**Background**

Makers of ride-on mowers, snowblowers and cars need a plug-in changeover relay. A small current from a switch or controller must move a heavy current from one circuit to another. The relay pushes into an existing harness socket and hangs from a flat panel by one M5 screw with a 10 mm washer.

**Goals**

- Carry 40 A on the working contact (87) and 20 A on the rest contact (87a), at 14 V. Lose no more than 100 mV from 30 to 87 at 40 A.
- At 20 °C, switch over at 8 V or less, release at 1 V or more, and draw no more than 200 mA at 12 V.
- Work with the control wires either way round. Keep the switch-off spike across the control blades within 120 V at 14 V and 20 °C.
- Last 100,000 operations.
- Cost no more than 1.00 USD to make, at 1,000,000 a year.

**Constraints**

- Five 6.3 x 0.8 mm blades to ISO 8092 stand out 11 mm in the ISO 7588 pattern. From 87, measured along the relay, 87a is at 8.0 mm, the line of 85 and 86 at 8.4 mm and 30 at 17.9 mm. Blades 85 and 86 are 16.8 mm apart. Blades 87 and 87a lie crosswise to the other three.
- The body fits 30 x 30 mm and 26 mm high. Nothing reaches more than 45 mm above the blade face. Mass is 40 g at most.
- Each socket contact pushes or pulls its blade with up to 60 N. The whole socket takes up to 150 N to remove.
- Surroundings are at -40 to 85 °C, with vibration, splashes and oil, but no jets.
- The control and load circuits withstand 500 V between them.
- The maker is a relay works. Its press tools can't coin metal, and it can't work or heat-treat pure magnetic iron.

---

## What the brief loads

1. **Three cases set the design.** A moving joint must pass 40 A. The magnet must work on 8 V. The 150 N socket pull must travel from the blades through the base to whatever the screw holds. Heights below are from the base's outer face.

## Coil and contacts above a fixed blade pattern

2. **The core stands along the blades, with the contacts under the coil's edge.** A core lying crosswise, with its contacts below the coil, needs 3.6 of base, about 5 for contacts, 14.6 of bobbin, 1.5 of yoke and 1.0 of roof. That is 25.7 mm of the 26 allowed, with almost nothing for play. The upright core gives a body 23 mm high.

3. **Blades 87 and 87a bend over one another.** Their fixed contacts face each other, with the moving contact between. The open gap is 0.4 mm, and the armature travels 0.3 mm further to press the contacts and allow for wear. With the contact 16.2 mm from the hinge, the swing is 0.7 / 16.2 rad, or 2.5°.

## Switching over on 8 V

4. **The coil has 1,420 turns of 0.106 mm wire, 90 ohm.** At 8 V it gives 8 / 90 x 1,420 = 126 ampere-turns. The gap at the core is 0.41 mm, plus 0.03 mm of plating. Ignoring losses in the iron and hinge, an 8 mm pole pulls with 2.5 N. Holding 0.5 N on 87a takes 0.5 x 16.2 / 9.6 = 0.84 N there. A plain 5 mm core end would pull with only 1.0 N before losses, so the core gets a head.

5. **The iron is ordinary low-carbon steel.** The works can't handle pure iron, so yoke and armature are DC01 and the core is C10C. Copper plating, 0.015 mm each on core and armature, keeps a small gap when closed and helps release.

6. **A 680 ohm resistor limits the spike.** A diode would clamp it lower, but would conduct with the control wires reversed. The resistor works both ways: 14 / 90 x 680 = 106 V.

## Keeping 40 A out of the spring

7. **A copper braid carries the load.** A stainless leaf 5 x 0.2 mm and 20 mm long has about 14 milliohm, so it would lose 0.6 V at 40 A. About 18 mm of 1.5 mm² braid loses 8 mV.

8. **One stainless leaf, 0.2 mm thick, does three jobs.** It holds the armature on the yoke's edge, returns it and presses the contact. A hinge pin and coil spring would add pieces and assembly, against the cost target. The leaf's contact arm bends over 7.85 mm; 0.3 mm of overtravel gives about 1.4 N on 87.

## Taking the socket's pull

9. **Each blade is held both ways.** Shoulders inside resist pulling. Ears or lugs, staked outside after fitting, resist pushing. The ears of 87 and 87a bear on 2 x 0.65 x 0.8 mm beyond their slot, so 60 N gives 58 MPa on the plastic, the highest of the five. Pointed ribs in the slots crush and take up play.

10. **The yoke presses into two towers on the base.** Its barbed prongs go 5.25 mm deep, and its shoulders stand on the towers. Ribs under the cover's roof stop 0.1 mm above it.

11. **The cover snaps on and carries the screw tab.** Two catches, 14 mm long, hold 0.23 mm deep. At 150 N the bearing pressure is 150 / (2 x 14 x 0.23) = 23 MPa. Screws or a gasket would cost more, and an overlap is meant to keep splashes out. A separate steel bracket of 16 x 1.5 x 30 mm would add about 6 g and a joint, so the tab is moulded on.

12. **Base and cover are both PBT-GF30.** It takes up little water, so damp barely changes the shallow catches.

## Making a million a year

- **Base and cover:** injection moulded. Steel rises through notches in the base's flange to form its catches. The cover's recesses are shallow enough to strip off the core; a side core makes the screw hole.
- **Bobbin:** PPS-GF40, moulded with two slides closing round the barrel.
- **Terminals:** 0.8 mm C260 brass from press dies, with 1 mm inside radii at bends. The staking tool forms the blades' lead-ins, since the dies can't coin.
- **Yoke and armature:** stamped, with half-sheared rivet pegs, then plated.
- **Core:** cold headed and plated.
- **Leaf:** 301 spring strip, stamped and formed on slides.
- **Coil pins:** cut from brass wire, knurled and tinned.
- **Bought:** three contact rivets faced with silver tin oxide, braid, winding wire and resistor. Silver is used only at the contacts.

## Order of assembly

1. Rivet the fixed contacts into 87 and 87a.
2. Rivet leaf to armature, then the moving contact through leaf and braid.
3. Press the pins into the bobbin, wind it and solder the ends.
4. Put the bobbin in the yoke, insert the core and rivet its tail.
5. Press 87a, 30, 85 and 86 into the base, then 87, whose arm overhangs 87a. Stake all five and solder the resistor across 85 and 86.
6. Press in the magnet and solder its pins to 85 and 86.
7. Slide in the moving arm from the back. Pull the leaf's foot with 2 N while heading the yoke's pegs. Weld the braid to 30.
8. Bend the arms of 87 and 87a to set gap and overtravel. Snap on the cover and test.

## Check against the brief

- **Body and reach:** met; 25.5 x 26.3 x 23 mm within 30 x 30 x 26 mm, with the tab ending at 38.2 mm of the 45 allowed. Thicker walls for the added catches will make it 27.1 mm deep.
- **Mass:** met; about 8 g of base and cover, 5 of terminals, 10 of iron, 5 of coil and bobbin and 1 of small pieces make 29 g, against 40 g.
- **Blades and pattern:** met at nominal sizes; 87a, the coil blades and 30 are 8.0, 8.4 and 17.9 mm from 87, 85 and 86 are 16.8 mm apart, and all stand out 11 mm.
- **40 A and 20 A:** heating to be tested.
- **100 mV drop:** to be tested; estimated at 46 mV.
- **Switching at 8 V:** to be tested; estimated at 7.1 V at 20 °C. A coil at 130 °C would need about 10 V.
- **Release at 1 V:** to be tested; estimated at 1.5 to 2 V.
- **200 mA:** met; 12 / 90 + 12 / 680 = 151 mA.
- **Either polarity:** met; neither coil nor resistor has a polarity.
- **120 V spike:** met at nominal resistances, with 106 V across the coil. Tolerances aren't specified yet; those of coil and resistor together may add 120 / 106 - 1, or 13%, at most. At -40 °C the coil falls to 69 ohm and the spike rises to 138 V.
- **100,000 operations:** to be tested.
- **60 N per blade:** to be tested.
- **150 N socket pull:** missed in the worst corner. The catches should hold 430 N, but only about 105 N with the loosest mouldings, a rocked socket and oil. Deeper catches wouldn't strip from the mould so easily. So the walls beside 87 and 30 must grow outward from 1 to 1.4 mm, as thick as the other two, and each take a catch too. The lengths of all four have to be worked out together, since the corners yield less when every wall springs at once, and pull-tested for 150 N in that same corner; the cover will snap on harder.
- **-40 to 85 °C:** to be tested. At 85 °C, 14 V and 40 A the coil is estimated at 170 °C. The class 180 wire allows for that, but a nylon bobbin would age, so the bobbin is PPS-GF40, which stands 200 °C. The resistor has to carry 14 x 14 / 680 = 0.29 W in the heat beside the coil. The rating of a common film type falls evenly from full at 70 °C to nothing at 155 °C, so a 0.5 W one would do only up to 155 - 0.29 / 0.5 x 85 = 106 °C. The 1 W one fitted, of the same size, does up to 155 - 0.29 x 85 = 130 °C. The air there is still to be measured; if it is hotter, the resistor needs another type or place. Bobbin and resistor both cost more than the plain ones.
- **500 V:** to be tested; the closest gap, from the winding's start to the core's head, is 0.6 mm.
- **Splashes, oil and vibration:** to be tested; there is no seal.
- **Mounting:** met for M5; the hole is 5.3 mm, and the gussets leave 10.8 mm for the 10 mm washer. The cover's draft makes the relay lean about 0.8° on a flat panel.
- **1.00 USD:** not costed. The snap cover, the single leaf, one terminal shape for 85 and 86 and the sparing use of silver serve it.

## Weak catches and a hot coil hold up release

The model that follows doesn't have the added catches and thicker walls yet: it still shows two catches. The relay can't be released until they are put right and the air at the resistor is measured at 130 °C or less. The cost must also be worked out, the tolerances of coil and resistor specified, and the other open tests passed.

design.py (build123d, millimetres) builds the pieces and their assembly, and ends with product, the parts list, where each made piece names the folder of its shop programs. Its other words: bodies: what moves as one, the first standing still; joins: how the copies of a body hold; joints: a tree, each at 0 in the pose drawn; after: joints that move first; flexible: thin and springy; stops: copies that meet at the end of a range; followers: pushed along until they touch; springs: their two ends; order: each copy with the way it comes from, and how far; show: about six seconds of the product at work; stands: false if it is held, hung or bolted down; mounted: what a wall, door or bench holds; set: formed after fitting; flexes: a piece that bends as the hinge; part_of: the larger machine; in_place: wound, tied or threaded where it sits; limbs: a latch, tab or flap that bends as part of its piece; yearly: how many are made in a year; spec: the ratings, loads, sizes and flows of such a product.

FILE: design.py
"""Five-pin 12 V mini ISO changeover relay, 40 A / 20 A, with a resistor across the coil.

Sizes are in the relay's own frame: z = 0 is the base's outer face and the blades point to -z,
y runs from blade 87 to blade 30, and x from blade 86 to blade 85.
"""
from math import degrees, radians, tan

from build123d import *


# Cover
WIDTH, DEPTH, HEIGHT, DRAFT, FINE_DRAFT = 25.5, 26.3, 23, 1, 0.5
WALL, CATCH_WALL = 1, 1.4  # the two walls that take the catches are thicker
CORNER_R, TOP_R, RIM_R, RIM_LEAD_IN = 2, 1.6, 0.4, 0.3
TAB_W, TAB_T, TAB_END, TAB_R = 16.4, 2, 38.2, 1
TAB_PANEL_W, TAB_PANEL_DEPTH = 11.4, 0.15
TAB_HOLE_D, TAB_HOLE_Z = 5.3, 32  # for an M5 screw
GUSSET_T, GUSSET_L, GUSSET_REACH, GUSSET_X = 1.2, 8, 10, 6  # brace the tab on each side of an M5 washer
KEEPER_X, KEEPER_T, KEEPER_L, KEEPER_PLAY = 4.5, 0.8, 10, 0.1  # two ribs under the roof keep the yoke down

# Blades: 6.3 x 0.8 tabs to ISO 8092, in the ISO 7588 mini relay pattern
BLADE_W, BLADE_T, BLADE_L = 6.3, 0.8, 11
TIP, TIP_COIN, DETENT_D, DETENT_Z = 1, 0.2, 1.7, -7
Y_87, COIL_X = -10, 8.4
Y_87A, Y_COIL, Y_30 = Y_87 + 8, Y_87 + 8.4, Y_87 + 17.9
ROOT_W, ROOT_Z = 8, -0.7  # the wide root of 87 and 87a, whose corners are split off as ears
LUG_W, LUG_L, LUG_H = 2, 0.9, 0.6  # the tongue lanced from 85 and 86
LUG_30_W, LUG_30_ROOM, FURROW_L = 3.4, 3.8, 2.1  # the lug ploughed up on the underside of 30

# Base
FLANGE_T, FLANGE_R, NOTCH_W = 1.6, 0.2, 16
POCKET_DEPTH, POCKET_R, POCKET_DRAFT, RECESS_DEPTH = 1, 0.4, 3, 0.6
POCKETS = [(1.2, 10.1, 2.2, 11), (3, 7, -4.6, 1.2), (3, 6.4, -11.7, -5.6)]  # x from, to, y from, to; on both sides
CORNER_POCKET, MIDDLE_POCKET = (7.4, 10.1, -11.2, -5.6), (-2, 2, -8.6, -5.6)
PAD, PAD_H, PAD_R = (4.8, 8.4, 5, 8.6), 0.8, 0.7
FLOOR, PLUG_PLAY, SLOT_PLAY = 3.6, 0.1, 0.1  # inner face of the base and its fits
CRUSH_W, CRUSH_X, BITE, LEAD_IN = 0.4, 2.4, 0.05, 0.3  # pointed crush ribs in every slot, and how far metal bites into plastic
CATCH_L, CATCH_Z, CATCH_HOLD, CATCH_SLOPE, CATCH_LAND, CATCH_PLAY = 14, 2.7, 0.23, 20, 0.1, 0.2  # snap behind each notch
CENTRING_Y = 10.8  # four pointed crush ribs centre the base in the cover, so that neither catch can slip aside
SOCKET_Z, TOWER_WALL, TOWER_Y, SHOCK_GAP = 2.2, 1.1, (7.3, 11.5), 0.15  # two towers take the yoke's prongs
TROUGHS = [(-7.2, 6.5, -0.4, 2.4), (-4, 4, -8.4, -3.6), (-10.1, -6.8, -10.8, -7)]  # coring from inside

# Inner ends of the terminals
BEND_R, EDGE_R, SHOULDER, SEAT_Z, ARM_END = 1, 0.4, 1.25, 2.4, 2
STEP_Z, POST_W, POST_TOP, FORK_W, FORK_Z = 4, 4.6, 6.8, 1.1, 4.8
STRAP_Y, STRAP_END, STRAP_TOP, RELIEF = 10, 5.2, 5.8, 0.8

# Contacts and braid
CONTACT_Y, CONTACT_D, CONTACT_H, CROWN = -6.2, 3.2, 0.7, 0.15
SHANK_D, RIVET_HOLE_D, RIVET_EDGE, TAIL_D, TAIL_H = 1.5, 1.6, 2.4, 2.4, 0.3
GAP, OVERTRAVEL, NC_ARM_Z = 0.4, 0.3, 4.4  # set by bending the arms of 87 and 87a before the cover goes on
BRAID_W, BRAID_T, EYE_W, EYE_T, BRAID_X, BRAID_END_Z, BRAID_PLAY = 3.6, 0.9, 4, 0.4, 3.3, 4, 0.1
BRAID_RUN = [(0.6, -2, 6.65), (2.4, 1, 6.4), (3.2, 5, 6.35)]  # its middle line, in a slack S from the contact to the strap

# Magnet system
YOKE_T, YOKE_W, YOKE_Y, YOKE_TOP, YOKE_NOSE, YOKE_BEND_R, NOSE_R = 1.5, 19, 10, 21.3, 5.5, 0.8, 4
PRONG_W, PRONG_Z, BARB, BARB_L, BARB_PITCH = 2.5, 2.5, 0.3, 1.2, 2
CORE_Y, CORE_D, CORE_HEAD_D, CORE_HEAD_H, CORE_R = 0.4, 5, 8, 1.2, 0.2
SPIGOT_D, CORE_RIVET_D, CORE_RIVET_H, CORE_PLAY = 3.8, 4.8, 0.4, 0.1
ARMATURE_T, ARMATURE_W, ARMATURE_L, HEEL, IRON_R = 1.5, 11, 13.5, 0.2, 0.6
HINGE_PLAY, EAR_X, EAR_L, EAR_GAP = 0.2, 7.7, 1.5, 7.8
PEG_D, PEG_RISE, PEG_HEAD_D, ARMATURE_PEG_X, ARMATURE_PEG_Y = 1.5, 0.6, 2.3, 2.2, -7
YOKE_PEG_X, YOKE_PEG_Z, FOOT_SLOT_L = 6, 5.8, 2  # these pegs stand beside the coil, where an anvil gets behind them
LEAF_T, LEAF_W, LEAF_R, LOOP_W, LOOP_ANGLE, LOOP_R = 0.2, 9.2, 0.3, 5, 120, 1.2
CONTACT_ARM_W, CREASE_Y, CREASE_ANGLE = 6.4, -4, 4
CREASE_PRELOAD, LOOP_PRELOAD = 5, 5  # the free leaf's crease is bent so much further, its loop so much less
BOBBIN_T, BOBBIN_TAPER, BOBBIN_W, BOBBIN_R, BOBBIN_PLAY, WINDING_D = 0.8, 0.12, 20.4, 2, 0.2, 13.8
PIN_D, PIN_L, PIN_SEAT, PIN_GRIP, BOSS_W, BOSS_H, LEAD_SLOT_W = 1, 5.4, 1.8, 0.01, 3, 2, 1
WRAP_D, WRAP_H, WRAP_Z, LEAD_OUT_D = 1.5, 0.8, -2.8, 0.3
RESISTOR_D, RESISTOR_L, RESISTOR_X, RESISTOR_LEAD_D, RESISTOR_SPAN = 2.5, 6.3, -3.3, 0.6, 19

# Heights follow from the contact stack, so the armature lies flat on the core after gap and overtravel.
NC_FACE = NC_ARM_Z + BLADE_T + CONTACT_H
NO_ARM_Z = NC_FACE + 3 * CONTACT_H + EYE_T + LEAF_T + GAP
POLE_Z = NC_FACE + CONTACT_H + EYE_T + LEAF_T + ARMATURE_T + GAP + OVERTRAVEL
REACH = YOKE_Y - CONTACT_Y
SWING = degrees((GAP + OVERTRAVEL) / REACH)
BOBBIN_Z = POLE_Z + CORE_HEAD_H
BOBBIN_H = YOKE_TOP - YOKE_T - BOBBIN_Z
BORE_MOUTH_D = CORE_D + CORE_PLAY + 2 * BOBBIN_H * tan(radians(FINE_DRAFT))
BARREL_D = BORE_MOUTH_D + 2 * BOBBIN_T
LEG_X, PRONG_X = ARMATURE_W / 2 + HINGE_PLAY, (YOKE_W - PRONG_W) / 2
TOWER_Z = POLE_Z - ARMATURE_T - SHOCK_GAP  # the yoke's shoulders stand here, and a knock throws the armature's ears no further
PLUG_W, PLUG_D = WIDTH - 2 * (CATCH_WALL + PLUG_PLAY), DEPTH - 2 * (WALL + PLUG_PLAY)
CATCH_X = WIDTH / 2 - CATCH_WALL - (CATCH_Z - FLANGE_T) * tan(radians(DRAFT)) + CATCH_HOLD
ARM_W = ROOT_W + 2 * SHOULDER
STRAP_X = STRAP_Y - Y_30 - BEND_R  # where the strap of terminal 30 starts to bend

# The leaf's corners, as (y, z) from the hinge: it leaves the armature at the crease, loops round the heel,
# and meets the yoke at the knee.
KICK = LOOP_ANGLE - CREASE_ANGLE + SWING - 90
LOOP_MID_R = LOOP_R + LEAF_T / 2
CREASE = Vector(CREASE_Y, -ARMATURE_T - LEAF_T / 2).rotate(Axis.Z, SWING)
LOOP_LEG = HEEL - CREASE_Y + LOOP_MID_R * tan(radians(LOOP_ANGLE / 2))
LOOP_CORNER = CREASE + Vector(LOOP_LEG, 0).rotate(Axis.Z, SWING - CREASE_ANGLE)
KNEE = Vector(LEAF_T / 2, LOOP_CORNER.Y + (LOOP_CORNER.X - LEAF_T / 2) / tan(radians(KICK)))
FOOT_Z = KNEE.Y + LOOP_MID_R * tan(radians(KICK / 2))

# Right halves of the stamped outlines as (across, along, corner radius); inside the cover
BLADE = [(BLADE_W / 2 - TIP, -BLADE_L, EDGE_R), (BLADE_W / 2, TIP - BLADE_L, EDGE_R)]
CONTACT_STEM = BLADE + [(BLADE_W / 2, ROOT_Z, EDGE_R), (ROOT_W / 2, ROOT_Z, EDGE_R),
                        (ROOT_W / 2, SEAT_Z, EDGE_R), (ARM_W / 2, SEAT_Z, EDGE_R)]
SHOULDERED = BLADE + [(BLADE_W / 2, SEAT_Z, EDGE_R), (BLADE_W / 2 + SHOULDER, SEAT_Z, EDGE_R)]
COIL_TERMINAL = SHOULDERED + [(BLADE_W / 2 + SHOULDER, STEP_Z, EDGE_R), (POST_W / 2, STEP_Z, RESISTOR_LEAD_D / 2),
                              (POST_W / 2, POST_TOP, EDGE_R), (FORK_W / 2, POST_TOP, EDGE_R), (FORK_W / 2, FORK_Z, EDGE_R)]
STEM_30 = BLADE + [(BLADE_W / 2, SEAT_Z - RELIEF, EDGE_R), (STRAP_X - RELIEF, SEAT_Z - RELIEF, RELIEF / 3),
                   (STRAP_X - RELIEF, SEAT_Z, RELIEF / 3)]
BACK_30 = SHOULDERED + [(BLADE_W / 2 + SHOULDER, STRAP_TOP, EDGE_R)]  # its left half
BARBS = [corner for z in (PRONG_Z, PRONG_Z + BARB_PITCH) for corner in (
    (PRONG_W / 2, z, BARB), (PRONG_W / 2 + BARB, z + BARB_L, 0), (PRONG_W / 2, z + BARB_L, BARB / 2))]
YOKE_LEGS = [(LEG_X, POLE_Z, HINGE_PLAY), (LEG_X, TOWER_Z, BARB), (PRONG_X - PRONG_W / 2, TOWER_Z, BARB / 2),
             *[(PRONG_X - x, z, r) for x, z, r in reversed(BARBS)], *[(PRONG_X + x, z, r) for x, z, r in BARBS]]
ARMATURE = [(ARMATURE_W / 2, -ARMATURE_L, 2 * IRON_R), (ARMATURE_W / 2, 0, HINGE_PLAY), (EAR_X, 0, IRON_R),
            (EAR_X, EAR_L, IRON_R), (EAR_GAP / 2, EAR_L, IRON_R), (EAR_GAP / 2, HEEL, IRON_R)]
LEAF_ARM = [(RIVET_EDGE, -REACH - RIVET_EDGE, 2 * LEAF_R), (CONTACT_ARM_W / 2, ARMATURE_PEG_Y - RIVET_EDGE, LEAF_R),
            (LEAF_W / 2, ARMATURE_PEG_Y - RIVET_EDGE, LEAF_R), (LEAF_W / 2, ARMATURE_PEG_Y + RIVET_EDGE, LEAF_R),
            (LOOP_W / 2, ARMATURE_PEG_Y + RIVET_EDGE, LEAF_R)]
LEAF_FOOT = [(LOOP_W / 2, YOKE_PEG_Z - RIVET_EDGE, LEAF_R), (YOKE_PEG_X + RIVET_EDGE, YOKE_PEG_Z - RIVET_EDGE, LEAF_R),
             (YOKE_PEG_X + RIVET_EDGE, YOKE_PEG_Z + RIVET_EDGE, LEAF_R)]
EAR = [(BLADE_W / 2, POCKET_DEPTH), (BLADE_W / 2, 0.6), (3.9, -0.2), (4.7, 0.1), (4.7, POCKET_DEPTH)]

UPRIGHT = Plane.XZ.offset(-BLADE_T / 2)  # a terminal's back face; its arm folds toward -y
LOW = (Align.CENTER, Align.CENTER, Align.MIN)


def mirrored(half):
    return [(-x, y, r) for x, y, r in reversed(half)]


def outline(right, left=None):
    """Adds a stamped outline to the sketch, from its right half and, if that differs, its left."""
    corners = right + mirrored(left or right)
    Polygon(*[corner[:2] for corner in corners], align=None)
    for x, y, r in corners:
        if r:
            fillet(vertices().sort_by_distance((x, y, 0))[0], r)


def patch(x0, x1, y0, y1, r=0):
    """Adds a rectangle between its edges to the sketch."""
    with Locations(((x0 + x1) / 2, (y0 + y1) / 2)):
        RectangleRounded(x1 - x0, y1 - y0, r) if r else Rectangle(x1 - x0, y1 - y0)


def blade_end(coined):
    """Cuts a blade's detent hole and its lead-in."""
    with BuildPart(mode=Mode.PRIVATE) as cut:
        with Locations(Plane.XZ * Pos(0, DETENT_Z)):
            Cylinder(DETENT_D / 2, BLADE_T)
        if coined:
            with BuildSketch(Plane.YZ):
                Polygon((BLADE_T / 2 - TIP_COIN, -BLADE_L), (BLADE_T / 2, -BLADE_L), (BLADE_T / 2, TIP - BLADE_L), align=None)
                mirror(about=Plane.YZ)
            extrude(amount=BLADE_W / 2, both=True)
    add(cut.part, mode=Mode.SUBTRACT)


def wedge(face_y, top_z, width, length, height):
    """A lug or dent on a blade's face that grows toward the base."""
    with BuildPart(mode=Mode.PRIVATE) as lug:
        with BuildSketch(Plane.YZ):
            Polygon((face_y, top_z - length), (face_y, top_z), (face_y - height, top_z), align=None)
        extrude(amount=width / 2, both=True)
    return lug.part


def pegs(face, x, thickness, staked):
    """Two half-sheared pegs on a face, headed over the leaf once it is fitted."""
    rise = PEG_RISE * thickness
    with Locations(face), Locations((-x, 0), (x, 0)):
        Cylinder(PEG_D / 2, LEAF_T if staked else rise, align=LOW)
        with Locations((0, 0, -thickness)):
            Cylinder(PEG_D / 2, rise, align=LOW, mode=Mode.SUBTRACT)
        if staked:
            with Locations((0, 0, LEAF_T)):
                Cylinder(PEG_HEAD_D / 2, (rise - LEAF_T) * (PEG_D / PEG_HEAD_D) ** 2, align=LOW)


def seated(width):
    """Half the outline of a blade's slot, with a seat for its shoulder."""
    side = (width + SLOT_PLAY) / 2
    return [(side, 0, 0), (side, SEAT_Z, EDGE_R), (side + SHOULDER, SEAT_Z, 0), (side + SHOULDER, FLOOR, 0)]


def ribbed_slot(thickness, rib_xs, right, left=None):
    """A slot with a flared mouth; pointed ribs on both faces grip the strip, and crush before the slot's walls are strained."""
    wall, crest, bottom, top = (thickness + SLOT_PLAY) / 2, thickness / 2 - BITE, right[0][1], right[-1][1]
    with BuildPart(mode=Mode.PRIVATE) as slot:
        with BuildSketch(Plane.XZ):
            outline(right, left)
        extrude(amount=thickness, both=True)
        with BuildSketch(Plane.YZ):
            outline([(wall, bottom, 0), (wall, top - LEAD_IN, 0), (wall + LEAD_IN / 2, top, 0)])
        extrude(amount=ARM_W, both=True, mode=Mode.INTERSECT)
        with BuildPart(mode=Mode.SUBTRACT):
            with BuildSketch(Plane.XY.offset(bottom)):
                for x in rib_xs:
                    Polygon((x, crest), (x + CRUSH_W / 2, wall), (x - CRUSH_W / 2, wall), align=None)
                mirror(about=Plane.XZ)
            extrude(amount=top - LEAD_IN - bottom)
            with BuildSketch(Plane.YZ):
                outline([(crest, top - 2 * LEAD_IN, 0), (wall, top - LEAD_IN, 0)])
            extrude(amount=ARM_W, both=True, mode=Mode.SUBTRACT)
    return slot.part


def catches(tip, play=0):
    """The base's two catches or, with play, their recesses in the cover, shallow enough to strip off its core."""
    root, slope = CATCH_X - 2 * CATCH_HOLD, tan(radians(CATCH_SLOPE))
    with BuildPart(mode=Mode.PRIVATE) as pair:
        with BuildSketch(Plane.XZ):
            Polygon(*[(x, CATCH_Z + (x - CATCH_X) * slope) for x in (root, tip)], (tip, CATCH_Z + CATCH_LAND + play),
                    (root, FLOOR + play), align=None)
            mirror(about=Plane.YZ)
        extrude(amount=CATCH_L / 2 + play, both=True)
    return pair.part


def make_cover():
    back = DEPTH / 2 - (HEIGHT - TOP_R - FLANGE_T) * tan(radians(DRAFT))
    with BuildPart() as cover:
        with BuildSketch(Plane.XY.offset(FLANGE_T)):
            RectangleRounded(WIDTH, DEPTH, CORNER_R)
        extrude(amount=HEIGHT - FLANGE_T, taper=DRAFT)
        fillet(edges().group_by(Axis.Z)[-1], TOP_R)
        fillet(edges().group_by(Axis.Z)[0], RIM_R)
        # mounting tab, flush with the wall behind blade 30
        with BuildSketch(Plane.XY.offset(HEIGHT - TOP_R)):
            patch(-TAB_W / 2, TAB_W / 2, back - TAB_T, back)
        extrude(amount=TAB_END - HEIGHT + TOP_R, taper=FINE_DRAFT)
        fillet(edges().group_by(Axis.Z)[-1].filter_by(Axis.Y), TAB_R)
        with BuildSketch(Plane(origin=(0, back - TAB_T, HEIGHT)).rotated((-FINE_DRAFT, 0, 0))):
            Rectangle(TAB_PANEL_W, 2 * TAB_PANEL_DEPTH)
        extrude(amount=TAB_END, mode=Mode.SUBTRACT)
        with Locations(Plane.XZ * Pos(0, TAB_HOLE_Z)):
            Hole(TAB_HOLE_D / 2)
        for x in (-GUSSET_X, GUSSET_X):
            for z, reach, t in ((HEIGHT, GUSSET_REACH, GUSSET_T), (HEIGHT + GUSSET_L, 0, GUSSET_T * 0.8)):
                with BuildSketch(Plane.XY.offset(z)):
                    patch(x - t / 2, x + t / 2, back - TAB_T - reach, back - TAB_T / 2)
            loft()
        with BuildPart(mode=Mode.SUBTRACT):
            with BuildSketch(Plane.XY.offset(FLANGE_T)):
                RectangleRounded(WIDTH - 2 * CATCH_WALL, DEPTH - 2 * WALL, CORNER_R - WALL)
            extrude(amount=HEIGHT - FLANGE_T - WALL, taper=DRAFT)
            fillet(edges().group_by(Axis.Z)[-1], TOP_R - WALL)
        chamfer(faces().sort_by(Axis.Z)[0].inner_wires()[0].edges(), RIM_LEAD_IN)
        add(catches(CATCH_X, CATCH_PLAY), mode=Mode.SUBTRACT)
        with BuildSketch(Plane.XY.offset(HEIGHT - WALL)):
            with Locations((-KEEPER_X, CORE_Y), (KEEPER_X, CORE_Y)):
                Rectangle(KEEPER_T, KEEPER_L)
        extrude(amount=YOKE_TOP + KEEPER_PLAY - HEIGHT + WALL)
    return cover.part

def make_base():
    with BuildPart() as base:
        # the notches let the mould form the catches
        with BuildSketch():
            RectangleRounded(WIDTH, DEPTH, CORNER_R)
            with Locations((-WIDTH / 2, 0), (WIDTH / 2, 0)):
                Rectangle(WIDTH - PLUG_W, NOTCH_W, mode=Mode.SUBTRACT)
        extrude(amount=FLANGE_T)
        fillet(edges().group_by(Axis.Z)[0], FLANGE_R)
        with BuildSketch(Plane.XY.offset(FLANGE_T)):
            RectangleRounded(PLUG_W, PLUG_D, CORNER_R - WALL)
            with GridLocations(PLUG_W, 2 * CENTRING_Y, 2, 2):
                RegularPolygon(PLUG_PLAY + BITE, 4)
        extrude(amount=FLOOR - FLANGE_T, taper=DRAFT)
        add(catches(CATCH_X + BITE))  # they keep the cover's walls sprung
        # outer face: pockets between ribs, two pads, and a recess outside each coil blade
        for pocket in POCKETS + [(-x1, -x0, y0, y1) for x0, x1, y0, y1 in POCKETS] + [CORNER_POCKET, MIDDLE_POCKET]:
            with BuildPart(mode=Mode.SUBTRACT):
                with BuildSketch():
                    patch(*pocket, POCKET_R)
                extrude(amount=POCKET_DEPTH)
                draft(faces().sort_by(Axis.Z)[1:-1], Plane.XY, POCKET_DRAFT)
                fillet(edges().group_by(Axis.Z)[-1], POCKET_R / 2)
        with BuildPart():
            with BuildSketch(Plane.XY.offset(POCKET_DEPTH)):
                patch(*PAD, PAD_R)
                mirror(about=Plane.YZ)
            extrude(amount=-PAD_H)
            fillet(edges().group_by(Axis.Z)[0], POCKET_R / 2)
        with BuildSketch():
            patch(COIL_X, WIDTH / 2, Y_COIL - (BLADE_W + SLOT_PLAY) / 2, Y_COIL + (BLADE_W + SLOT_PLAY) / 2)
            mirror(about=Plane.YZ)
        extrude(amount=RECESS_DEPTH, mode=Mode.SUBTRACT)
        with BuildSketch():
            patch(0, LUG_30_W / 2, Y_30 - LUG_30_ROOM / 2, Y_30 + LUG_30_ROOM / 2)  # room for the lug of 30
        extrude(amount=POCKET_DEPTH, mode=Mode.SUBTRACT)
        # blade slots
        ribs, plain = (-CRUSH_X, CRUSH_X), [((BLADE_W + SLOT_PLAY) / 2, z, 0) for z in (0, FLOOR)]
        with Locations((0, Y_87), (0, Y_87A)):
            add(ribbed_slot(BLADE_T, ribs, seated(ROOT_W)), mode=Mode.SUBTRACT)
        with Locations((-COIL_X, Y_COIL), (COIL_X, Y_COIL)):
            add(ribbed_slot(BLADE_T, ribs, seated(BLADE_W)), rotation=(0, 0, 90), mode=Mode.SUBTRACT)
        with Locations((0, Y_30)):
            add(ribbed_slot(BLADE_T, ribs, plain, seated(BLADE_W)), rotation=(0, 0, 90), mode=Mode.SUBTRACT)
        # inner face: coring, a groove for the strap of 30, and a tower with a socket for each prong of the yoke
        with BuildSketch(Plane.XY.offset(FLOOR)):
            for trough in TROUGHS:
                patch(*trough, PAD_R)
        extrude(amount=-POCKET_DEPTH, mode=Mode.SUBTRACT)
        with BuildSketch(Plane.XY.offset(SEAT_Z)):
            patch(-BLADE_T, BLADE_T + BEND_R, Y_30 + STRAP_X - SLOT_PLAY, Y_30 + (BLADE_W + SLOT_PLAY) / 2)
            patch(0, STRAP_END + SLOT_PLAY, STRAP_Y - SLOT_PLAY, STRAP_Y + BLADE_T + SLOT_PLAY)
        extrude(amount=FLOOR - SEAT_Z, mode=Mode.SUBTRACT)
        side = PRONG_W / 2 + BARB - BITE
        with BuildSketch(Plane.XY.offset(FLOOR)):
            patch(LEG_X, PRONG_X + side + TOWER_WALL, *TOWER_Y, POCKET_R)
            mirror(about=Plane.YZ)
        extrude(amount=TOWER_Z - FLOOR, taper=DRAFT)
        with Locations((-PRONG_X, YOKE_Y - YOKE_T / 2), (PRONG_X, YOKE_Y - YOKE_T / 2)):
            add(ribbed_slot(YOKE_T, [0], [(side, SOCKET_Z, 0), (side, TOWER_Z, 0)]), mode=Mode.SUBTRACT)
    return base.part

def contact_terminal(arm_z, reach, staked):
    """A blade whose bent arm carries a fixed contact; it is held between its shoulders and two staked ears."""
    bend_z, arm_y = arm_z - BEND_R, -BLADE_T / 2 - BEND_R
    with BuildPart() as terminal:
        with BuildSketch(UPRIGHT):
            outline(CONTACT_STEM + [(ARM_W / 2, bend_z, 0)])
        extrude(amount=BLADE_T)
        revolve(faces().sort_by(Axis.Z)[-1], Axis((0, arm_y, bend_z), (1, 0, 0)), 90)
        with BuildSketch(Plane.XY.offset(arm_z)):
            outline([(ARM_W / 2, -reach - ARM_END, BEND_R), (ARM_W / 2, arm_y, 0)])
            with Locations((0, -reach)):
                Circle(RIVET_HOLE_D / 2, mode=Mode.SUBTRACT)
        extrude(amount=BLADE_T)
        blade_end(staked)
        if staked:
            with BuildSketch(UPRIGHT):
                patch(BLADE_W / 2, ROOT_W, -BLADE_L, POCKET_DEPTH)
                mirror(about=Plane.YZ)
            extrude(amount=BLADE_T, mode=Mode.SUBTRACT)
            with BuildSketch(UPRIGHT):
                Polygon(*EAR, align=None)
                mirror(about=Plane.YZ)
            extrude(amount=BLADE_T)
    return terminal.part


def make_terminal_87(staked=True):
    return contact_terminal(NO_ARM_Z, CONTACT_Y - Y_87, staked)


def make_terminal_87a(staked=True):
    return contact_terminal(NC_ARM_Z, Y_87A - CONTACT_Y, staked)


def make_terminal_30(staked=True):
    """The common blade; the braid is welded to the back of its strap."""
    strap_y = -BLADE_T / 2 - BEND_R
    with BuildPart() as terminal:
        with BuildSketch(UPRIGHT):
            outline(STEM_30 + [(STRAP_X, SEAT_Z, 0), (STRAP_X, STRAP_TOP, 0)], BACK_30)
        extrude(amount=BLADE_T)
        bend_face = faces().filter_by(Axis.X).sort_by_distance((STRAP_X, 0, FLOOR))[0]
        revolve(bend_face, Axis((STRAP_X, strap_y, 0), (0, 0, -1)), 90)
        with BuildSketch(Plane.YZ.offset(STRAP_X + BEND_R)):
            patch(-STRAP_END, strap_y, SEAT_Z, STRAP_TOP)
            fillet(vertices().group_by(Axis.X)[0], EDGE_R)
        extrude(amount=BLADE_T)
        blade_end(staked)
        if staked:  # a chisel ploughs the furrow's metal up against the floor of the base's pocket
            add(wedge(-BLADE_T / 2, POCKET_DEPTH - LUG_L, LUG_30_W, FURROW_L, -LUG_H * LUG_L / FURROW_L), mode=Mode.SUBTRACT)
            add(wedge(-BLADE_T / 2, POCKET_DEPTH, LUG_30_W, LUG_L, LUG_H))
    return terminal.part


def make_coil_terminal(staked=True):
    """Blades 85 and 86: the fork takes a coil pin, the step beside it a lead of the resistor."""
    with BuildPart() as terminal:
        with BuildSketch(UPRIGHT):
            outline(COIL_TERMINAL)
        extrude(amount=BLADE_T)
        blade_end(staked)
        if staked:  # the tongue is pushed through from the outer face, and its end bears on the base
            add(wedge(BLADE_T / 2, 0, LUG_W, LUG_L, LUG_H), mode=Mode.SUBTRACT)
            add(wedge(-BLADE_T / 2, 0, LUG_W, LUG_L, LUG_H))
    return terminal.part


def contact_head(diameter):
    with BuildPart(mode=Mode.PRIVATE) as head:
        with BuildSketch(Plane.XZ):
            with BuildLine():
                Polyline((0, CONTACT_H), (0, 0), (diameter / 2, 0), (diameter / 2, CONTACT_H - CROWN))
                TangentArc((0, CONTACT_H), (diameter / 2, CONTACT_H - CROWN), tangent=(1, 0))
            make_face()
        revolve(axis=Axis.Z)
    return head.part


def contact_rivet(grip, tail):
    """A copper rivet faced with 0.4 of silver tin oxide, as set."""
    with BuildPart() as contact:
        add(contact_head(CONTACT_D))
        with BuildSketch():
            Circle(SHANK_D / 2)
        extrude(amount=-grip)
        add(tail.moved(Pos(0, 0, -grip) * Rot(180, 0, 0)))
    return contact.part


def make_fixed_contact():
    return contact_rivet(BLADE_T, Cylinder(TAIL_D / 2, TAIL_H, align=LOW))


def make_moving_contact():
    return contact_rivet(LEAF_T + EYE_T, contact_head(TAIL_D))


def make_braid():
    """Takes the load from terminal 30 straight to the moving contact; both ends are compacted solid."""
    eye = Pos(0, YOKE_Y, POLE_Z) * Rot(SWING, 0, 0) * Pos(0, -REACH, -ARMATURE_T - LEAF_T - EYE_T / 2)
    back, low = STRAP_Y + BLADE_T, STRAP_TOP + BRAID_PLAY
    with BuildPart() as braid:
        with BuildSketch(Plane(eye * Pos(0, RIVET_EDGE) * Rot(90, 0, 0))):
            Rectangle(EYE_W, EYE_T)
        for middle in BRAID_RUN + [(BRAID_X, back - BRAID_PLAY, low + BRAID_T / 2)]:
            with BuildSketch(Plane(middle, (1, 0, 0), (0, -1, 0))):
                Rectangle(BRAID_W, BRAID_T)
        loft()
        with Locations(eye):
            Box(EYE_W, 2 * RIVET_EDGE, EYE_T)
            Cylinder(RIVET_HOLE_D / 2, EYE_T, mode=Mode.SUBTRACT)
        with BuildSketch(Plane.YZ.offset(BRAID_X)):
            with BuildLine():
                Polyline((back - BRAID_PLAY, low + BRAID_T), (back - BRAID_PLAY, low), (back, STRAP_TOP), (back, BRAID_END_Z),
                         (back + EYE_T, BRAID_END_Z), (back + EYE_T, low + BRAID_T - EYE_T - BRAID_PLAY))
                TangentArc((back - BRAID_PLAY, low + BRAID_T), (back + EYE_T, low + BRAID_T - EYE_T - BRAID_PLAY), tangent=(1, 0))
            make_face()
        extrude(amount=BRAID_W / 2, both=True)
    return braid.part


def make_yoke(staked=True):
    """The outer edge between its legs is the armature's hinge."""
    bend_y, bend_z = -YOKE_T - YOKE_BEND_R, YOKE_TOP - YOKE_T - YOKE_BEND_R
    with BuildPart() as yoke:
        with BuildSketch(Plane.XZ):
            outline(YOKE_LEGS + [(YOKE_W / 2, bend_z, 0)])
        extrude(amount=YOKE_T)
        revolve(faces().sort_by(Axis.Z)[-1], Axis((0, bend_y, bend_z), (1, 0, 0)), 90)
        with BuildSketch(Plane.XY.offset(YOKE_TOP - YOKE_T)):
            outline([(YOKE_W / 2, CORE_Y - YOKE_Y - YOKE_NOSE, NOSE_R), (YOKE_W / 2, bend_y, 0)])
            with Locations((0, CORE_Y - YOKE_Y)):
                Circle((SPIGOT_D + CORE_PLAY) / 2, mode=Mode.SUBTRACT)
        extrude(amount=YOKE_T)
        pegs(Plane((0, 0, POLE_Z + YOKE_PEG_Z), (1, 0, 0), (0, 1, 0)), YOKE_PEG_X, YOKE_T, staked)
    return yoke.part


def make_core(staked=True):
    shoulder = CORE_HEAD_H + BOBBIN_H
    top = shoulder + YOKE_T
    if staked:
        tail = [(SPIGOT_D / 2, top, 0), (CORE_RIVET_D / 2, top, 0), (CORE_RIVET_D / 2, top + CORE_RIVET_H, CORE_R)]
    else:
        tail = [(SPIGOT_D / 2, top + CORE_RIVET_H * (CORE_RIVET_D / SPIGOT_D) ** 2, CORE_R)]
    with BuildPart() as core:
        with BuildSketch(Plane.XZ):
            outline([(CORE_HEAD_D / 2, 0, CORE_R), (CORE_HEAD_D / 2, CORE_HEAD_H, CORE_R), (CORE_D / 2, CORE_HEAD_H, CORE_R),
                     (CORE_D / 2, shoulder, CORE_R), (SPIGOT_D / 2, shoulder, 0)] + tail)
            split(bisect_by=Plane.YZ)
        revolve(axis=Axis.Z)
    return core.part


def make_armature(staked=True):
    """Its heel lies on the yoke's edge, its ears behind the yoke's legs."""
    with BuildPart() as armature:
        with BuildSketch():
            outline(ARMATURE)
        extrude(amount=-ARMATURE_T)
        pegs(Plane((0, ARMATURE_PEG_Y, -ARMATURE_T), (1, 0, 0), (0, 0, -1)), ARMATURE_PEG_X, ARMATURE_T, staked)
    return armature.part


def make_leaf_spring():
    """Holds the heel on the hinge and returns the armature; the load passes it by.

    Its foot has slots: it is pulled along the yoke with 2 N while the pegs are headed, which sets the force on the hinge.
    The contact bears with 0.5 N on 87a at rest, and with 1.4 N on 87 when pulled in.
    """
    with BuildPart() as leaf:
        with BuildSketch(Plane.XY.rotated((SWING, 0, 0)).offset(-ARMATURE_T)):
            outline(LEAF_ARM + [(LOOP_W / 2, CREASE_Y - LEAF_T, 0)])
            with Locations((0, -REACH), (-ARMATURE_PEG_X, ARMATURE_PEG_Y), (ARMATURE_PEG_X, ARMATURE_PEG_Y)):
                Circle(RIVET_HOLE_D / 2, mode=Mode.SUBTRACT)
        extrude(amount=-LEAF_T)
        with BuildSketch(Plane.YZ):
            with BuildLine():
                FilletPolyline(CREASE - Vector(2 * LEAF_T, 0).rotate(Axis.Z, SWING), CREASE, LOOP_CORNER, KNEE,
                               (LEAF_T / 2, FOOT_Z + LEAF_T), radius=LOOP_MID_R)
            trace(line_width=LEAF_T)
        extrude(amount=LOOP_W / 2, both=True)
        with BuildSketch(Plane.XZ):
            outline([(LOOP_W / 2, FOOT_Z, 0)] + LEAF_FOOT)
            with Locations((-YOKE_PEG_X, YOKE_PEG_Z), (YOKE_PEG_X, YOKE_PEG_Z)):
                SlotOverall(FOOT_SLOT_L, RIVET_HOLE_D, rotation=90, mode=Mode.SUBTRACT)
            with Locations((0, YOKE_PEG_Z)):  # for the pin that pulls it
                Circle(RIVET_HOLE_D / 2, mode=Mode.SUBTRACT)
        extrude(amount=-LEAF_T)
    return leaf.part


def make_bobbin():
    rim = YOKE_Y - YOKE_T - YOKE_BEND_R - CORE_Y
    ridge = BOBBIN_T + BOBBIN_TAPER
    with BuildPart() as bobbin:
        # the straight back edge of the lower flange faces the yoke and keeps the bobbin from turning
        with BuildSketch():
            patch(-BOBBIN_W / 2, BOBBIN_W / 2, -rim, YOKE_Y - YOKE_T - CORE_Y - BOBBIN_PLAY, BOBBIN_R)
        extrude(amount=ridge)
        with BuildSketch(Plane.XY.offset(BOBBIN_H)):
            Circle(rim)
        extrude(amount=-ridge)
        with BuildSketch(Plane.XZ):
            Polygon((0, ridge), (BOBBIN_W / 2, BOBBIN_T), (BOBBIN_W / 2, BOBBIN_H - BOBBIN_T), (0, BOBBIN_H - ridge), align=None)
            mirror(about=Plane.YZ)
        extrude(amount=BOBBIN_W, both=True, mode=Mode.SUBTRACT)
        Cylinder(BARREL_D / 2, BOBBIN_H, align=LOW)
        Cone(BORE_MOUTH_D / 2, (CORE_D + CORE_PLAY) / 2, BOBBIN_H, align=LOW, mode=Mode.SUBTRACT)
        chamfer(edges().filter_by(GeomType.CIRCLE).sort_by_distance((0, 0, 0))[0], CORE_R)
        # two bosses under the flange hold the coil pins in blind holes, clear of the winding's window
        with BuildSketch():
            with Locations((-COIL_X, Y_COIL - CORE_Y), (COIL_X, Y_COIL - CORE_Y)):
                Rectangle(BOSS_W, BOSS_W)
        extrude(amount=-BOSS_H)
        with Locations(*[(x, Y_COIL - CORE_Y, -BOSS_H) for x in (-COIL_X, COIL_X)]):
            Cylinder((PIN_D - PIN_GRIP) / 2, PIN_SEAT, align=LOW, mode=Mode.SUBTRACT)
        # slots lead the wire's start from the barrel, and its end from the last layer
        with BuildSketch():
            patch(BARREL_D / 2 + LEAD_OUT_D / 2, BOBBIN_W, -LEAD_SLOT_W / 2, LEAD_SLOT_W / 2)
            patch(-BOBBIN_W, LEAD_SLOT_W - WINDING_D / 2, -LEAD_SLOT_W / 2, LEAD_SLOT_W / 2)
        extrude(amount=ridge, mode=Mode.SUBTRACT)
    return bobbin.part


def make_winding():
    """1,420 turns of 0.106 wire, 90 ohm, pulling in at 7.1 V; each end is led down to a coil pin, wrapped and dip-soldered."""
    ridge, pin_y, lead_z = BOBBIN_T + BOBBIN_TAPER, Y_COIL - CORE_Y, BOBBIN_T - LEAD_OUT_D / 2
    with BuildPart() as winding:
        with BuildSketch(Plane.XY.offset(ridge)):
            Circle(WINDING_D / 2)
            Circle(BARREL_D / 2, mode=Mode.SUBTRACT)
        extrude(amount=BOBBIN_H - 2 * ridge)
        for start, x in ((BARREL_D / 2 + 2 * LEAD_OUT_D, COIL_X), (LEAD_OUT_D - WINDING_D / 2, -COIL_X)):
            with BuildLine():
                FilletPolyline((start, 0, 2 * ridge), (start, 0, lead_z), (x, 0, lead_z), (x, 0, WRAP_Z), (x, pin_y, WRAP_Z),
                               radius=LEAD_OUT_D)
            with BuildSketch(Plane.XY.offset(2 * ridge)), Locations((start, 0)):
                Circle(LEAD_OUT_D / 2)
            sweep()
            with Locations((x, pin_y, WRAP_Z)):
                Cylinder(WRAP_D / 2, WRAP_H)
                Cylinder(PIN_D / 2, WRAP_H, mode=Mode.SUBTRACT)
    return winding.part


def make_coil_pin():
    """Knurled where it sits in the bobbin."""
    with BuildPart() as pin:
        Cylinder(PIN_D / 2, PIN_L, align=LOW)
        fillet(edges().filter_by(GeomType.CIRCLE), PIN_D / 4)
    return pin.part


def make_resistor():
    with BuildPart() as resistor:
        with Locations((0, 0, RESISTOR_X)):  # the body lies aside, clear of the braid
            Cylinder(RESISTOR_D / 2, RESISTOR_L)
        fillet(edges().filter_by(GeomType.CIRCLE), RESISTOR_LEAD_D)
        Cylinder(RESISTOR_LEAD_D / 2, RESISTOR_SPAN)
    return resistor.part


POSE = Pos(0, 0, WIDTH / 2) * Rot(0, 90, 0)
HINGE = POSE * Pos(0, YOKE_Y, POLE_Z)
AT_REST = HINGE * Rot(SWING, 0, 0)

if __name__ == "__main__":
    coil_terminal, fixed_contact, coil_pin = make_coil_terminal(), make_fixed_contact(), make_coil_pin()
    resistor_at = Pos(0, Y_COIL + (POST_W + RESISTOR_LEAD_D) / 2, STEP_Z + RESISTOR_LEAD_D / 2) * Rot(0, 90, 0)
    assembly = Compound(children=[
        POSE * make_base(),  # Base-1
        POSE * make_cover(),  # Cover-1
        POSE * Pos(0, Y_30) * Rot(0, 0, 90) * make_terminal_30(),  # Terminal 30-1
        POSE * Pos(0, Y_87) * Rot(0, 0, 180) * make_terminal_87(),  # Terminal 87-1
        POSE * Pos(0, Y_87A) * make_terminal_87a(),  # Terminal 87a-1
        *[POSE * Pos(s * COIL_X, Y_COIL) * Rot(0, 0, -s * 90) * coil_terminal for s in (1, -1)],  # Coil terminal
        POSE * Pos(0, CONTACT_Y, NC_ARM_Z + BLADE_T) * fixed_contact,  # Fixed contact-1
        POSE * Pos(0, CONTACT_Y, NO_ARM_Z) * Rot(180, 0, 0) * fixed_contact,  # Fixed contact-2
        POSE * Pos(0, YOKE_Y) * make_yoke(),  # Yoke-1
        POSE * Pos(0, CORE_Y, POLE_Z) * make_core(),  # Core-1
        POSE * Pos(0, CORE_Y, BOBBIN_Z) * make_bobbin(),  # Bobbin-1
        POSE * Pos(0, CORE_Y, BOBBIN_Z) * make_winding(),  # Winding-1
        *[POSE * Pos(s * COIL_X, Y_COIL, BOBBIN_Z - BOSS_H + PIN_SEAT - PIN_L) * coil_pin for s in (1, -1)],  # Coil pin
        POSE * resistor_at * make_resistor(),  # Resistor-1
        POSE * make_braid(),  # Braid-1
        HINGE * make_leaf_spring(),  # Leaf spring-1
        AT_REST * make_armature(),  # Armature-1
        AT_REST * Pos(0, -REACH, -ARMATURE_T) * make_moving_contact(),  # Moving contact-1
    ])

INSIDE, OUTSIDE, BACK = [1, 0, 0], [-1, 0, 0], [0, 1, 0]
ARM_ROOT_Y = ARMATURE_PEG_Y - PEG_HEAD_D / 2 - LEAF_T  # the contact arm flexes from the rivet heads on
ARM_BEND = degrees((GAP + OVERTRAVEL) / (REACH + ARM_ROOT_Y))  # from the armature back to the contact of 87a
TERMINALS = ["Terminal 30-1", "Terminal 87-1", "Terminal 87a-1", "Coil terminal-1", "Coil terminal-2"]

product = {
    "name": "Five-pin 12 V changeover relay",
    "yearly": 1000000,
    "pieces": {
        "Base": {"folder": "base", "material": "PBT-GF30", "finish": "#e6e4ea plastic"},
        "Cover": {"folder": "cover", "material": "PBT-GF30", "finish": "#26252b plastic"},
        "Terminal 30": {"folder": "terminal_30", "material": "brass C260", "finish": "brass", "set": True},
        "Terminal 87": {"folder": "terminal_87", "material": "brass C260", "finish": "brass", "set": True},
        "Terminal 87a": {"folder": "terminal_87a", "material": "brass C260", "finish": "brass", "set": True},
        "Coil terminal": {"folder": "coil_terminal", "material": "brass C260", "finish": "brass", "set": True},
        "Fixed contact": {"bought": "bimetal contact rivet 3.2 x 0.7, shank 1.5, copper with 0.4 AgSnO2 on the head",
                          "material": "copper", "finish": "silver", "set": True},
        "Moving contact": {"bought": "trimetal contact rivet 3.2 x 0.7, shank 1.5, copper with 0.4 AgSnO2 on head and set tail",
                           "material": "copper", "finish": "silver", "set": True},
        "Braid": {"bought": "flat copper braid 1.5 mm2 of 0.05 wires, ends compacted, one pierced",
                  "material": "copper", "finish": "copper", "grams": 0.3, "flexible": True},
        "Yoke": {"folder": "yoke", "material": "steel DC01", "finish": "copper", "set": True},
        "Core": {"folder": "core", "material": "cold-heading steel C10C", "finish": "copper", "set": True},
        "Armature": {"folder": "armature", "material": "steel DC01", "finish": "copper", "set": True},
        "Leaf spring": {"folder": "leaf_spring", "material": "stainless spring steel 301", "finish": "stainless steel", "flexible": True},
        "Bobbin": {"folder": "bobbin", "material": "PPS-GF40", "finish": "#e4dfc8 plastic"},
        "Coil pin": {"folder": "coil_pin", "material": "brass C260", "finish": "tin"},
        "Winding": {"bought": "enamelled copper wire 0.106 mm, class 180, wound to a 12 V 1.6 W coil of 90 ohm",
                    "material": "copper", "finish": "copper", "grams": 3.7},
        "Resistor": {"bought": "power film resistor 680 ohm 1 W, axial 0207", "finish": "#4f86b8 paint", "grams": 0.2},
    },
    "bodies": {"frame": ["Base-1"], "armature": ["Armature-1", "Leaf spring-1", "Moving contact-1"]},
    "joins": [
        *[[terminal, "Base-1", how] for terminal in TERMINALS for how in ("press", "stake")],
        ["Fixed contact-1", "Terminal 87a-1", "stake"], ["Fixed contact-2", "Terminal 87-1", "stake"],
        ["Moving contact-1", "Leaf spring-1", "stake"], ["Armature-1", "Leaf spring-1", "stake"],
        ["Yoke-1", "Leaf spring-1", "stake"], ["Core-1", "Yoke-1", "stake"],
        ["Braid-1", "Terminal 30-1", "weld"],  # a resistance weld from behind, with the blade as the second electrode
        ["Winding-1", "Bobbin-1", "linked"],
        ["Yoke-1", "Base-1", "press"],  # between crush ribs, and barbed
        *[join for n in (1, 2) for join in (
            [f"Coil pin-{n}", "Bobbin-1", "press"], ["Winding-1", f"Coil pin-{n}", "solder"],
            [f"Coil pin-{n}", f"Coil terminal-{n}", "solder"], ["Resistor-1", f"Coil terminal-{n}", "solder"])],
        ["Cover-1", "Base-1", "snap"],
    ],
    "joints": [{"name": "pull-in", "type": "hinge", "on": "frame", "moves": "armature", "at": list(HINGE.position),
                "axis": [0, 0, 1], "range": [0, SWING], "flexes": "Leaf spring-1"}],
    "limbs": [{"name": "contact arm", "of": "Leaf spring-1", "with": ["Moving contact-1"],
               "box": [[-LEAF_W, -2 * REACH, -4 * ARMATURE_T], [LEAF_W, ARM_ROOT_Y, 0]],
               "at": list((AT_REST * Pos(0, ARM_ROOT_Y, -ARMATURE_T - LEAF_T / 2)).position), "axis": [0, 0, -1],
               "range": [0, ARM_BEND], "after": {"pull-in": SWING}}],
    "followers": [{"joint": "contact arm", "between": ["Moving contact-1", "Fixed contact-2"], "toward": -1}],
    "springs": [{"copy": "Leaf spring-1", "from": ["frame", list((HINGE * Pos(0, LEAF_T / 2, YOKE_PEG_Z)).position)],
                 "to": ["armature", list((AT_REST * Pos(0, ARMATURE_PEG_Y, -ARMATURE_T - LEAF_T / 2)).position)]}],
    "stops": [{"joint": "pull-in", "at": 0, "between": ["Moving contact-1", "Fixed contact-1"]},
              {"joint": "pull-in", "at": SWING, "between": ["Armature-1", "Core-1"]}],

    "order": [
        {"group": "closed contact", "steps": [{"put": ["Terminal 87a-1"]}, {"put": ["Fixed contact-1"], "from": INSIDE, "travel": 5}]},
        {"group": "open contact", "steps": [{"put": ["Terminal 87-1"]}, {"put": ["Fixed contact-2"], "from": OUTSIDE, "travel": 25}]},
        {"group": "moving arm", "steps": [
            {"put": ["Leaf spring-1"]},
            {"put": ["Armature-1"], "path": [[0.8, 0, 0], [0, -25, 0]]},
            {"put": ["Braid-1"], "from": OUTSIDE, "travel": 10},
            {"put": ["Moving contact-1"], "from": INSIDE, "travel": 15}]},
        {"group": "magnet", "steps": [
            {"put": ["Bobbin-1"]},
            {"put": ["Coil pin-1", "Coil pin-2"], "from": OUTSIDE, "travel": 10},
            {"put": ["Winding-1"], "in_place": "wound"},
            {"put": ["Yoke-1"], "from": BACK, "travel": 20},
            {"put": ["Core-1"], "from": OUTSIDE, "travel": 22}]},
        {"put": ["Base-1"]},
        {"put": ["@closed contact", "Terminal 30-1", "Coil terminal-1", "Coil terminal-2"], "from": INSIDE, "travel": 20},
        {"put": ["@open contact"], "from": INSIDE, "travel": 20},  # then all five blades are staked at once
        {"put": ["Resistor-1"], "from": INSIDE, "travel": 10},
        {"put": ["@magnet"], "from": INSIDE, "travel": 15},
        {"put": ["@moving arm"], "from": BACK, "travel": 25},  # between the yoke's legs, until its contact lies between the fixed ones
        {"put": ["Cover-1"], "from": INSIDE, "travel": 22},
    ],
    "show": [{"move": {"pull-in": angle}, "seconds": seconds} for angle in (SWING, 0, SWING, 0) for seconds in (0.4, 1.1)],
    "part_of": "ride-on mower",
    "stands": False, "mounted": ["Cover-1"],  # by one screw through the tab, against a panel
    "spec": {"volts": 12, "watts": 1.8, "size": [BLADE_L + TAB_END, DEPTH, WIDTH], "grams": 35,
             "loads": [*[{"on": terminal, "newtons": 60, "way": way} for terminal in TERMINALS for way in (INSIDE, OUTSIDE)],
                       {"on": "Base-1", "newtons": 150, "way": OUTSIDE}]},  # one receptacle on or off; the whole socket off
}
